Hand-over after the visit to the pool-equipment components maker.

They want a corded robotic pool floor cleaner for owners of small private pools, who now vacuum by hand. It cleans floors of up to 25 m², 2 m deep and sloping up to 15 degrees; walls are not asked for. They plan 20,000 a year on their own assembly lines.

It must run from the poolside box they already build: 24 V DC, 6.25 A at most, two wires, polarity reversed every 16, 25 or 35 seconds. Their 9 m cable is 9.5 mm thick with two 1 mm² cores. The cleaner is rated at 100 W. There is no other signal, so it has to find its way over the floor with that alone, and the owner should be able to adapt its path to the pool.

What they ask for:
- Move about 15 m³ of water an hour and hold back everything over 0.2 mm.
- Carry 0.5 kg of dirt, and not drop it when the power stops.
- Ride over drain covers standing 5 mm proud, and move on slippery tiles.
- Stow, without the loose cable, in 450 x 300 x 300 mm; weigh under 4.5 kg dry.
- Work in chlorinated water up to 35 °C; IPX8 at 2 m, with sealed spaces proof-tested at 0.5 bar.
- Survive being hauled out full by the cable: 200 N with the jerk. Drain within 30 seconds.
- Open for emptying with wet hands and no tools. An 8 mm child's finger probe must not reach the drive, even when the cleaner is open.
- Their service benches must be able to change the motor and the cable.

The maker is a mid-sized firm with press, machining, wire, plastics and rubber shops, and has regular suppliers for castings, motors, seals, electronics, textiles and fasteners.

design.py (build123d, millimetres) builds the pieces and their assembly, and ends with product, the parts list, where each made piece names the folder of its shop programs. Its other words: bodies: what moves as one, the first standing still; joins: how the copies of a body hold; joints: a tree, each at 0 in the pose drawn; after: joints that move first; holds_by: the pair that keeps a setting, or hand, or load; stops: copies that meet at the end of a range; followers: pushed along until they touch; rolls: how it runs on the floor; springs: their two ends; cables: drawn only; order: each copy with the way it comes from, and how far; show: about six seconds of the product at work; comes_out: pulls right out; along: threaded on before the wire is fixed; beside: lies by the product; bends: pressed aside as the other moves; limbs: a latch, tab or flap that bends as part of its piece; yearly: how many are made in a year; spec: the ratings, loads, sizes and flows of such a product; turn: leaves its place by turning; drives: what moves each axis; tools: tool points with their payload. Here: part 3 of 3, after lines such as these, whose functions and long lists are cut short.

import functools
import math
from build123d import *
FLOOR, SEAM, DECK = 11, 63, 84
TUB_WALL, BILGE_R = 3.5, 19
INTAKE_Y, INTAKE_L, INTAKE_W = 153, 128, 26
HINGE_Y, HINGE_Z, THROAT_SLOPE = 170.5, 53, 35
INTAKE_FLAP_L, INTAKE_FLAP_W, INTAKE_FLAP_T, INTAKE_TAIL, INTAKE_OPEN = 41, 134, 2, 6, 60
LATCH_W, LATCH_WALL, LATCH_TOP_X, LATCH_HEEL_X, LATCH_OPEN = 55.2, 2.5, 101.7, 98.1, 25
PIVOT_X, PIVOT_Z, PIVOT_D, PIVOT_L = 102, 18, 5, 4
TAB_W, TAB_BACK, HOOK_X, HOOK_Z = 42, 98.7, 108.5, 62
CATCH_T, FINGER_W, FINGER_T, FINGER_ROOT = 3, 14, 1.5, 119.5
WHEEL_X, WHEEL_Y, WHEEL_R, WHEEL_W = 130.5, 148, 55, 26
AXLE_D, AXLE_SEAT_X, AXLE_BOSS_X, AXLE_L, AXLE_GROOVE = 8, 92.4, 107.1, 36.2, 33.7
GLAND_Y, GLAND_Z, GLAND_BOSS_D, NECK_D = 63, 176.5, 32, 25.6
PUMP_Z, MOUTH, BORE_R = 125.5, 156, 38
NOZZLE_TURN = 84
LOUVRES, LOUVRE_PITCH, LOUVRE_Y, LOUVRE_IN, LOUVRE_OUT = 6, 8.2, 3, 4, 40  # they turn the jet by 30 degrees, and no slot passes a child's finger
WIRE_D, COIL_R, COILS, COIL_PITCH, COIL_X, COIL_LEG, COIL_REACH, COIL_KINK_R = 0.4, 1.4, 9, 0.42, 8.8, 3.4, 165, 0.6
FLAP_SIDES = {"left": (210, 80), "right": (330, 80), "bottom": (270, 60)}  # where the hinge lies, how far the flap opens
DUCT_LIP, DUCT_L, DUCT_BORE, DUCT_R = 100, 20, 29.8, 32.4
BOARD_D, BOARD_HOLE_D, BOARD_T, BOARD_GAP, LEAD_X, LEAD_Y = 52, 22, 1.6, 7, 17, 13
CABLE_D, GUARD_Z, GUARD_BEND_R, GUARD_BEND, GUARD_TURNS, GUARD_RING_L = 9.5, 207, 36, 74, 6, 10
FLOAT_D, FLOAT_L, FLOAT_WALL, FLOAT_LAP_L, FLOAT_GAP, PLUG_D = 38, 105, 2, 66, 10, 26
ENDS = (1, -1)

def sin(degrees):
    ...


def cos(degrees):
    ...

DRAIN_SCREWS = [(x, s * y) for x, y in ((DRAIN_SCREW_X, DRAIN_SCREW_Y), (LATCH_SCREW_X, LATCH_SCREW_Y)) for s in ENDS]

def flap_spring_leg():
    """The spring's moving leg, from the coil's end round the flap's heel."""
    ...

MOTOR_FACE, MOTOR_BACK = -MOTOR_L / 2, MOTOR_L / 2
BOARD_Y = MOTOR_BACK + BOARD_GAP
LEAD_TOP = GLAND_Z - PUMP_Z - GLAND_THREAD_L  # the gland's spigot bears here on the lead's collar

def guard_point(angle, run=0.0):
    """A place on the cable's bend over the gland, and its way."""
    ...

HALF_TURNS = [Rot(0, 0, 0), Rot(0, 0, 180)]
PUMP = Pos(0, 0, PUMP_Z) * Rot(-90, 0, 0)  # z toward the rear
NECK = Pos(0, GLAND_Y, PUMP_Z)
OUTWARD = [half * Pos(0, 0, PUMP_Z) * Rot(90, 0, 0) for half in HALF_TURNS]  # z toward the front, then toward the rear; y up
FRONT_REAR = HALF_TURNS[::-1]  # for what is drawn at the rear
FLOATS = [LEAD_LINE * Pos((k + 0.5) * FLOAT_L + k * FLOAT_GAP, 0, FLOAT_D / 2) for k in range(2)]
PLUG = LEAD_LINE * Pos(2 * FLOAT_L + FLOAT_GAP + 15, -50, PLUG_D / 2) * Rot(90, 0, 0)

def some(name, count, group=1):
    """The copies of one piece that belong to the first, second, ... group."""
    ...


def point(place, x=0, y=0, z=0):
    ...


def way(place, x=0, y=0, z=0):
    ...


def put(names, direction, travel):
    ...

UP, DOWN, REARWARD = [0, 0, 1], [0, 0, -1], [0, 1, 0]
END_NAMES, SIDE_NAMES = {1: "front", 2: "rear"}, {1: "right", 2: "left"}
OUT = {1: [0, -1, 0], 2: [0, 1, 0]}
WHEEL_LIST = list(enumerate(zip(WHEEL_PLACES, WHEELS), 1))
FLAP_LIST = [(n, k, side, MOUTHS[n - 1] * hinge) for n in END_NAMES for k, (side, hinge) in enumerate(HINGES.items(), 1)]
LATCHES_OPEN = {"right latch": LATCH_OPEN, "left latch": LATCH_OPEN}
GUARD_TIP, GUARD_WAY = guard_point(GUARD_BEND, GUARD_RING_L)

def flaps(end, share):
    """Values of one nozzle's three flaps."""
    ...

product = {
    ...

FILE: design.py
    "joints": [
        *[{"name": f"{name} wheel", "type": "hinge", "on": "chassis", "moves": f"{name} wheel", "at": point(place, z=-WHEEL_W / 2), "axis": [1, 0, 0]} for _, (name, place) in WHEEL_LIST],
        *[{"name": f"{side} latch", "type": "hinge", "on": "chassis", "moves": f"{side} latch", "at": point(HALF_TURNS[n - 1], PIVOT_X, 0, PIVOT_Z), "axis": way(HALF_TURNS[n - 1], y=1),
           "range": [0, LATCH_OPEN], "holds_by": [f"Latch-{n}", "Hood-1"]} for n, side in SIDE_NAMES.items()],
        *[{"name": f"{end} intake", "type": "hinge", "on": "chassis", "moves": f"{end} intake", "at": point(FRONT_REAR[n - 1], 0, HINGE_Y, HINGE_Z), "axis": way(FRONT_REAR[n - 1], x=-1),
           "range": [0, INTAKE_OPEN], "holds_by": "load"} for n, end in END_NAMES.items()],
        # cover and tray only lie on the chassis and come right off; the latches hold them down
        {"name": "cover lift", "type": "slide", "on": "chassis", "moves": "cover", "at": [0, 0, DECK], "axis": UP, "range": [0, 90], "comes_out": True, "holds_by": "hand", "after": LATCHES_OPEN},
        {"name": "tray lift", "type": "slide", "on": "chassis", "moves": "tray", "at": [0, 0, SEAM], "axis": UP, "range": [0, 40], "comes_out": True, "holds_by": "hand",
         "after": {**LATCHES_OPEN, "cover lift": 90}},
        {"name": "pump", "type": "hinge", "on": "cover", "moves": "rotor", "at": [0, 0, PUMP_Z], "axis": REARWARD},
        *[{"name": f"{end} nozzle", "type": "hinge", "on": "cover", "moves": f"{end} nozzle", "at": point(OUTWARD[n - 1], z=DUCT_LIP + DUCT_L / 2), "axis": OUT[n],
           "range": [-NOZZLE_TURN, NOZZLE_TURN], "holds_by": [f"Detent spring-{n}", f"Nozzle sleeve-{n}"]} for n, end in END_NAMES.items()],
        # the jet opens the flaps; their springs and the suction shut them
        *[{"name": f"{END_NAMES[n]} {side} flap", "type": "hinge", "on": f"{END_NAMES[n]} nozzle", "moves": f"{END_NAMES[n]} {side} flap", "at": point(hinge), "axis": way(hinge, x=1),
           "range": [0, FLAP_SIDES[side][1]], "holds_by": "load"} for n, _, side, hinge in FLAP_LIST],
    ],
    "stops": [
        *[{"joint": f"{end} nozzle", "at": s * NOZZLE_TURN, "between": [f"Nozzle collar-{n}", "Hood-1"]} for n, end in END_NAMES.items() for s in ENDS],
        *[{"joint": f"{side} latch", "at": LATCH_OPEN, "between": [f"Latch-{n}", "Chassis-1"]} for n, side in SIDE_NAMES.items()],
        *[{"joint": f"{end} intake", "at": at, "between": [f"Intake flap-{n}", "Chassis-1"]} for n, end in END_NAMES.items() for at in (0, INTAKE_OPEN)],
        *[{"joint": f"{END_NAMES[n]} {side} flap", "at": at, "between": [f"{side.capitalize()} flap-{n}", f"Nozzle sleeve-{n}"]} for n, _, side, _ in FLAP_LIST for at in (0, FLAP_SIDES[side][1])],
    ],
    "limbs": [{"name": f"{side} click", "of": f"Latch-{n}", "box": [[PIVOT_X - 0.5, -FINGER_W / 2 - 0.5, HOOK_Z - 1], [FINGER_ROOT - 0.5, FINGER_W / 2 + 0.5, HOOK_Z + 4]],
               "at": point(HALF_TURNS[n - 1], FINGER_ROOT - 0.5, 0, HOOK_Z + 1.2), "axis": way(HALF_TURNS[n - 1], y=1), "range": [0, 9]} for n, side in SIDE_NAMES.items()],
    "followers": [{"joint": f"{side} click", "between": [f"{side} click", "Hood-1"], "toward": -1} for side in SIDE_NAMES.values()],
    "springs": [{"copy": f"Flap spring-{3 * n - 3 + k}", "from": [f"{END_NAMES[n]} nozzle", point(hinge, COIL_X, -COIL_LEG, -COIL_R)],
                 "to": [f"{END_NAMES[n]} {side} flap", point(hinge, *(flap_spring_leg() @ 1))]} for n, k, side, hinge in FLAP_LIST],
    "bends": [[f"Detent spring-{n}", f"Nozzle sleeve-{n}"] for n in END_NAMES],
    "drives": [{"joint": "pump", "by": ["Motor case-1", "Motor armature-1"], "rated": 0.2, "peak": 0.3, "speed": 18000}],  # the peak is what 6.25 A give; propellers and seals take 0.09 + 0.08 + 0.025
    "tools": [{"on": "Chassis-1", "at": [0, 0, FLOOR + TUB_WALL], "payload_kg": 0.5}],
    # No wheel is driven. The jet of 11 N leaves at 30 degrees to the axis: 9.5 N push the robot along, and at the scale's end 3.5 N push its tail round.
    "rolls": {"along": [0, 1, 0], "wheels": [[f"{name} wheel", f"Tyre-{n}"] for n, (name, _) in WHEEL_LIST]},

    # One rail: 24 V DC, 6.25 A at most, from the poolside control box, a cabinet of its own that holds the timer, the reversing bridge, the fuse, a stall cut-off at 5.5 A and the stop key.
    # Plug -> 2 x 1 mm2 floating cable -> gland -> lead end -> J1 -> chokes and thermal cut-out F1 -> J2, J3 -> brushes: 4.1 A. No brake, encoder or sensor.
    # The motor housing lies in the pumped water, which cools it.
    "cables": [
        {"d": CABLE_D, "finish": "#2a4fa8 rubber", "through": [
            ["cover", point(NECK, z=LEAD_TOP), UP],
            *[["cover", list(spot + Vector(0, GLAND_Y, GLAND_Z)), list(heading)] for spot, heading in (guard_point(0), guard_point(GUARD_BEND / 2), guard_point(GUARD_BEND), (GUARD_TIP, GUARD_WAY))],
            ["cover", [-72, GLAND_Y, 246], [-1, 0, 0]], ["cover", [-144, GLAND_Y, 227], [-cos(27), 0, -sin(27)]],
            ["cover", [-205, GLAND_Y, 186], [-cos(42), 0, -sin(42)]], ["chassis", [-290, GLAND_Y + 8, 72], [-0.45, 0.3, -0.84]],
            *[["chassis", point(place, x=s * FLOAT_L / 2), way(place, x=1)] for place in FLOATS for s in (-1, 1)],
            ["chassis", point(PLUG), way(PLUG, z=1)]]},
        *[{"d": 1.6, "finish": colour, "through": [["cover", point(PUMP, s * LEAD_X, LEAD_Y, y), REARWARD] for y in (MOTOR_BACK, BOARD_Y)]} for s, colour in ((-1, "red rubber"), (1, "black rubber"))],
    ],
    "order": [
        {"group": "board", "steps": [{"put": ["Filter board-1"]}, put(["Supply socket-1"], REARWARD, 20), put(["Thermal cut-out-1"], OUT[1], 20)]},
        {"group": "motor", "steps": [{"put": ["Motor case-1", "Motor armature-1", *some("Motor bearing", 2)]}, put(["Heat sleeve-1"], OUT[1], 180), put(some("Board spacer", 2), REARWARD, 80),
                                     put(["@board"], REARWARD, 80), put(some("Board screw", 2), REARWARD, 20)]},
        *[{"group": f"{end} cap", "steps": [{"put": [f"End cap-{n}"]}, put([f"Shaft seal-{n}"], OUT[3 - n], 15), put([f"Cap O-ring-{n}"], OUT[3 - n], 30)]} for n, end in END_NAMES.items()],
        # propellers, mesh frame and tyres are moulded onto bushes, mesh and wheels, not pushed on
        *[{"group": f"{end} propeller", "steps": [{"put": [f"Propeller bush-{n}"]}, put([f"Propeller-{n}"], OUT[n], 15)]} for n, end in END_NAMES.items()],
        {"group": "pump", "steps": [
            {"put": ["Motor housing-1"]}, put(["@motor"], REARWARD, 210), put(some("Motor screw", 2), OUT[1], 40),
            *[step for n, end in END_NAMES.items() for step in (
                put([f"@{end} cap"], OUT[n], 75), put(some("Cap screw", 4, n), OUT[n], 20), put([f"Duct-{n}"], OUT[n], 45), put(some("Duct screw", 3, n), OUT[n], 45),
                put([f"@{end} propeller"], OUT[n], 30), put([f"Propeller washer-{n}"], OUT[n], 12), put([f"Propeller nut-{n}"], OUT[n], 12))]]},
        *[{"group": f"{END_NAMES[n]} {side} flap", "steps": [{"put": [f"{side.capitalize()} flap-{n}"]}, put([f"Flap spring-{3 * n - 3 + k}"], way(hinge, x=1), 10)]} for n, k, side, hinge in FLAP_LIST],
        *[{"group": f"{end} nozzle", "steps": [
            {"put": [f"Nozzle sleeve-{n}"]},
            *[{"put": [f"@{end} {side} flap"], "path": [way(hinge, y=-3), way(hinge, z=10)]} for m, _, side, hinge in FLAP_LIST if m == n],
            put([f"Nozzle collar-{n}"], OUT[n], 55)]} for n, end in END_NAMES.items()],
        # the lead comes with its gland on it, and plugs in from outside
        {"group": "lead", "steps": [{"put": ["Lead end-1"]}, put(["Lead O-ring-1"], DOWN, 20)]},
        {"group": "cover", "steps": [
            {"put": ["Hood-1"]}, put(["@pump"], DOWN, 125), put(["Neck gasket-1"], UP, 10), put(["@lead"], UP, 40), put(["Cable gland-1"], UP, 15),
            *[put([f"@{end} nozzle"], OUT[n], 75) for n, end in END_NAMES.items()],
            put(["Cradle-1"], DOWN, 55), put(some("Cradle screw", 4), DOWN, 50), put(some("Detent spring", 2), DOWN, 35), put(some("Spring screw", 2), DOWN, 40)]},
        {"group": "mesh plate", "steps": [{"put": ["Filter mesh-1"]}, put(["Mesh frame-1"], UP, 15)]},
        {"group": "tray", "steps": [{"put": ["Filter tray-1"]}, put(["@mesh plate"], UP, 20)]},
        *[{"group": f"{name} wheel", "steps": [{"put": [f"Wheel-{n}"]}, put([f"Tyre-{n}"], way(place, z=1), 30)]} for n, (name, place) in WHEEL_LIST],
        *[{"group": f"float {n}", "steps": [{"put": [f"Float core-{n}"]}, *[put([f"Float shell-{2 * n - k}"], way(place, z=2 * k - 1), 25) for k in (1, 0)]]} for n, place in enumerate(FLOATS, 1)],
        {"put": ["Chassis-1"]}, put(some("Drain screen", 2), UP, 50),
        *[{"put": [f"Axle pin-{n}"], "path": [way(place, z=-AXLE_L - 2), [0, 0, 25]]} for n, (_, place) in WHEEL_LIST],
        put(some("Intake flap", 2), UP, 40), put(some("Flap keeper", 2), UP, 15), put(some("Keeper screw", 4), UP, 20),
        *[step for n, (name, place) in WHEEL_LIST for step in (
            put([f"@{name} wheel"], way(place, z=1), 35), put([f"Wheel washer-{n}"], way(place, z=1), 10), {"put": [f"Wheel clip-{n}"], "path": [way(place, x=-12), way(place, z=10)]},
            put([f"Tyre ring-{n}"], way(place, z=1), 10), put([f"Hub trim-{n}"], way(place, z=1), 20))],
        put(["@tray"], UP, 55), put(["@cover"], UP, 60),
        *[{"put": [f"Latch-{n}"], "turn": {"at": point(HALF_TURNS[n - 1], PIVOT_X, 0, PIVOT_Z), "axis": way(HALF_TURNS[n - 1], y=1), "angle": 12}, "from": DOWN, "travel": 85} for n in SIDE_NAMES],
        put(some("Drain flap", 2), DOWN, 15), put(some("Drain frame", 2), DOWN, 15), put(some("Drain screw", 2 * len(DRAIN_SCREWS)), DOWN, 20), put(["Brush bar-1"], DOWN, 25),
        put(["@float 1"], UP, 50), put(["@float 2"], [-1, 0, 0], 50), put(["Plug-1"], REARWARD, 20),
    ],
    "beside": [*some("Float shell", 4), *some("Float core", 2)],  # they sit on the cable, and in water they float over the robot
    "show": [
        {"move": {"front nozzle": 20, "rear nozzle": 20}, "seconds": 0.6},
        {"move": {"pump": 360, **flaps("front", 1), "front intake": INTAKE_OPEN, "rear intake": INTAKE_OPEN}, "seconds": 0.4},
        {"move": {"pump": 2160, "roll": 350}, "seconds": 1.5, "steady": True},
        {"move": {"pump": 1800, **flaps("front", 0), **flaps("rear", 1)}, "seconds": 0.4},
        {"move": {"pump": 0, "roll": 0}, "seconds": 1.5, "steady": True},
        {"move": {**flaps("rear", 0), "front intake": 0, "rear intake": 0, **LATCHES_OPEN}, "seconds": 0.5},
        {"move": {"cover lift": 90}, "seconds": 0.8},
        {"move": {"tray lift": 40}, "seconds": 0.5},
    ],
    "spec": {
        "grams": 3900,
        "volts": 24, "watts": 100,
        "ip": 68,  # rated IPX8 to 2 m, with no figure for dust
        "loads": [{"in": "Motor housing-1", "bar": 0.5}, {"on": "Lead end-1", "newtons": 200, "way": UP}],  # hauled out full by its cable, with a jerk
        # leaves and grit pass into the tub; only filtered water passes the louvres, whose slots stop a finger
        "flows": [{"of": "water", "bar": 0.05, "in": [0, INTAKE_Y, FLOOR + 3], "out": out, "open": {"rear intake": INTAKE_OPEN, **flaps("front", 1)}, "bore": bore}
                  for out, bore in (([0, INTAKE_Y / 2, SEAM / 2], 10), ([12, 3 - MOUTH, PUMP_Z + LOUVRE_Y + 1], 5))],
    },
}
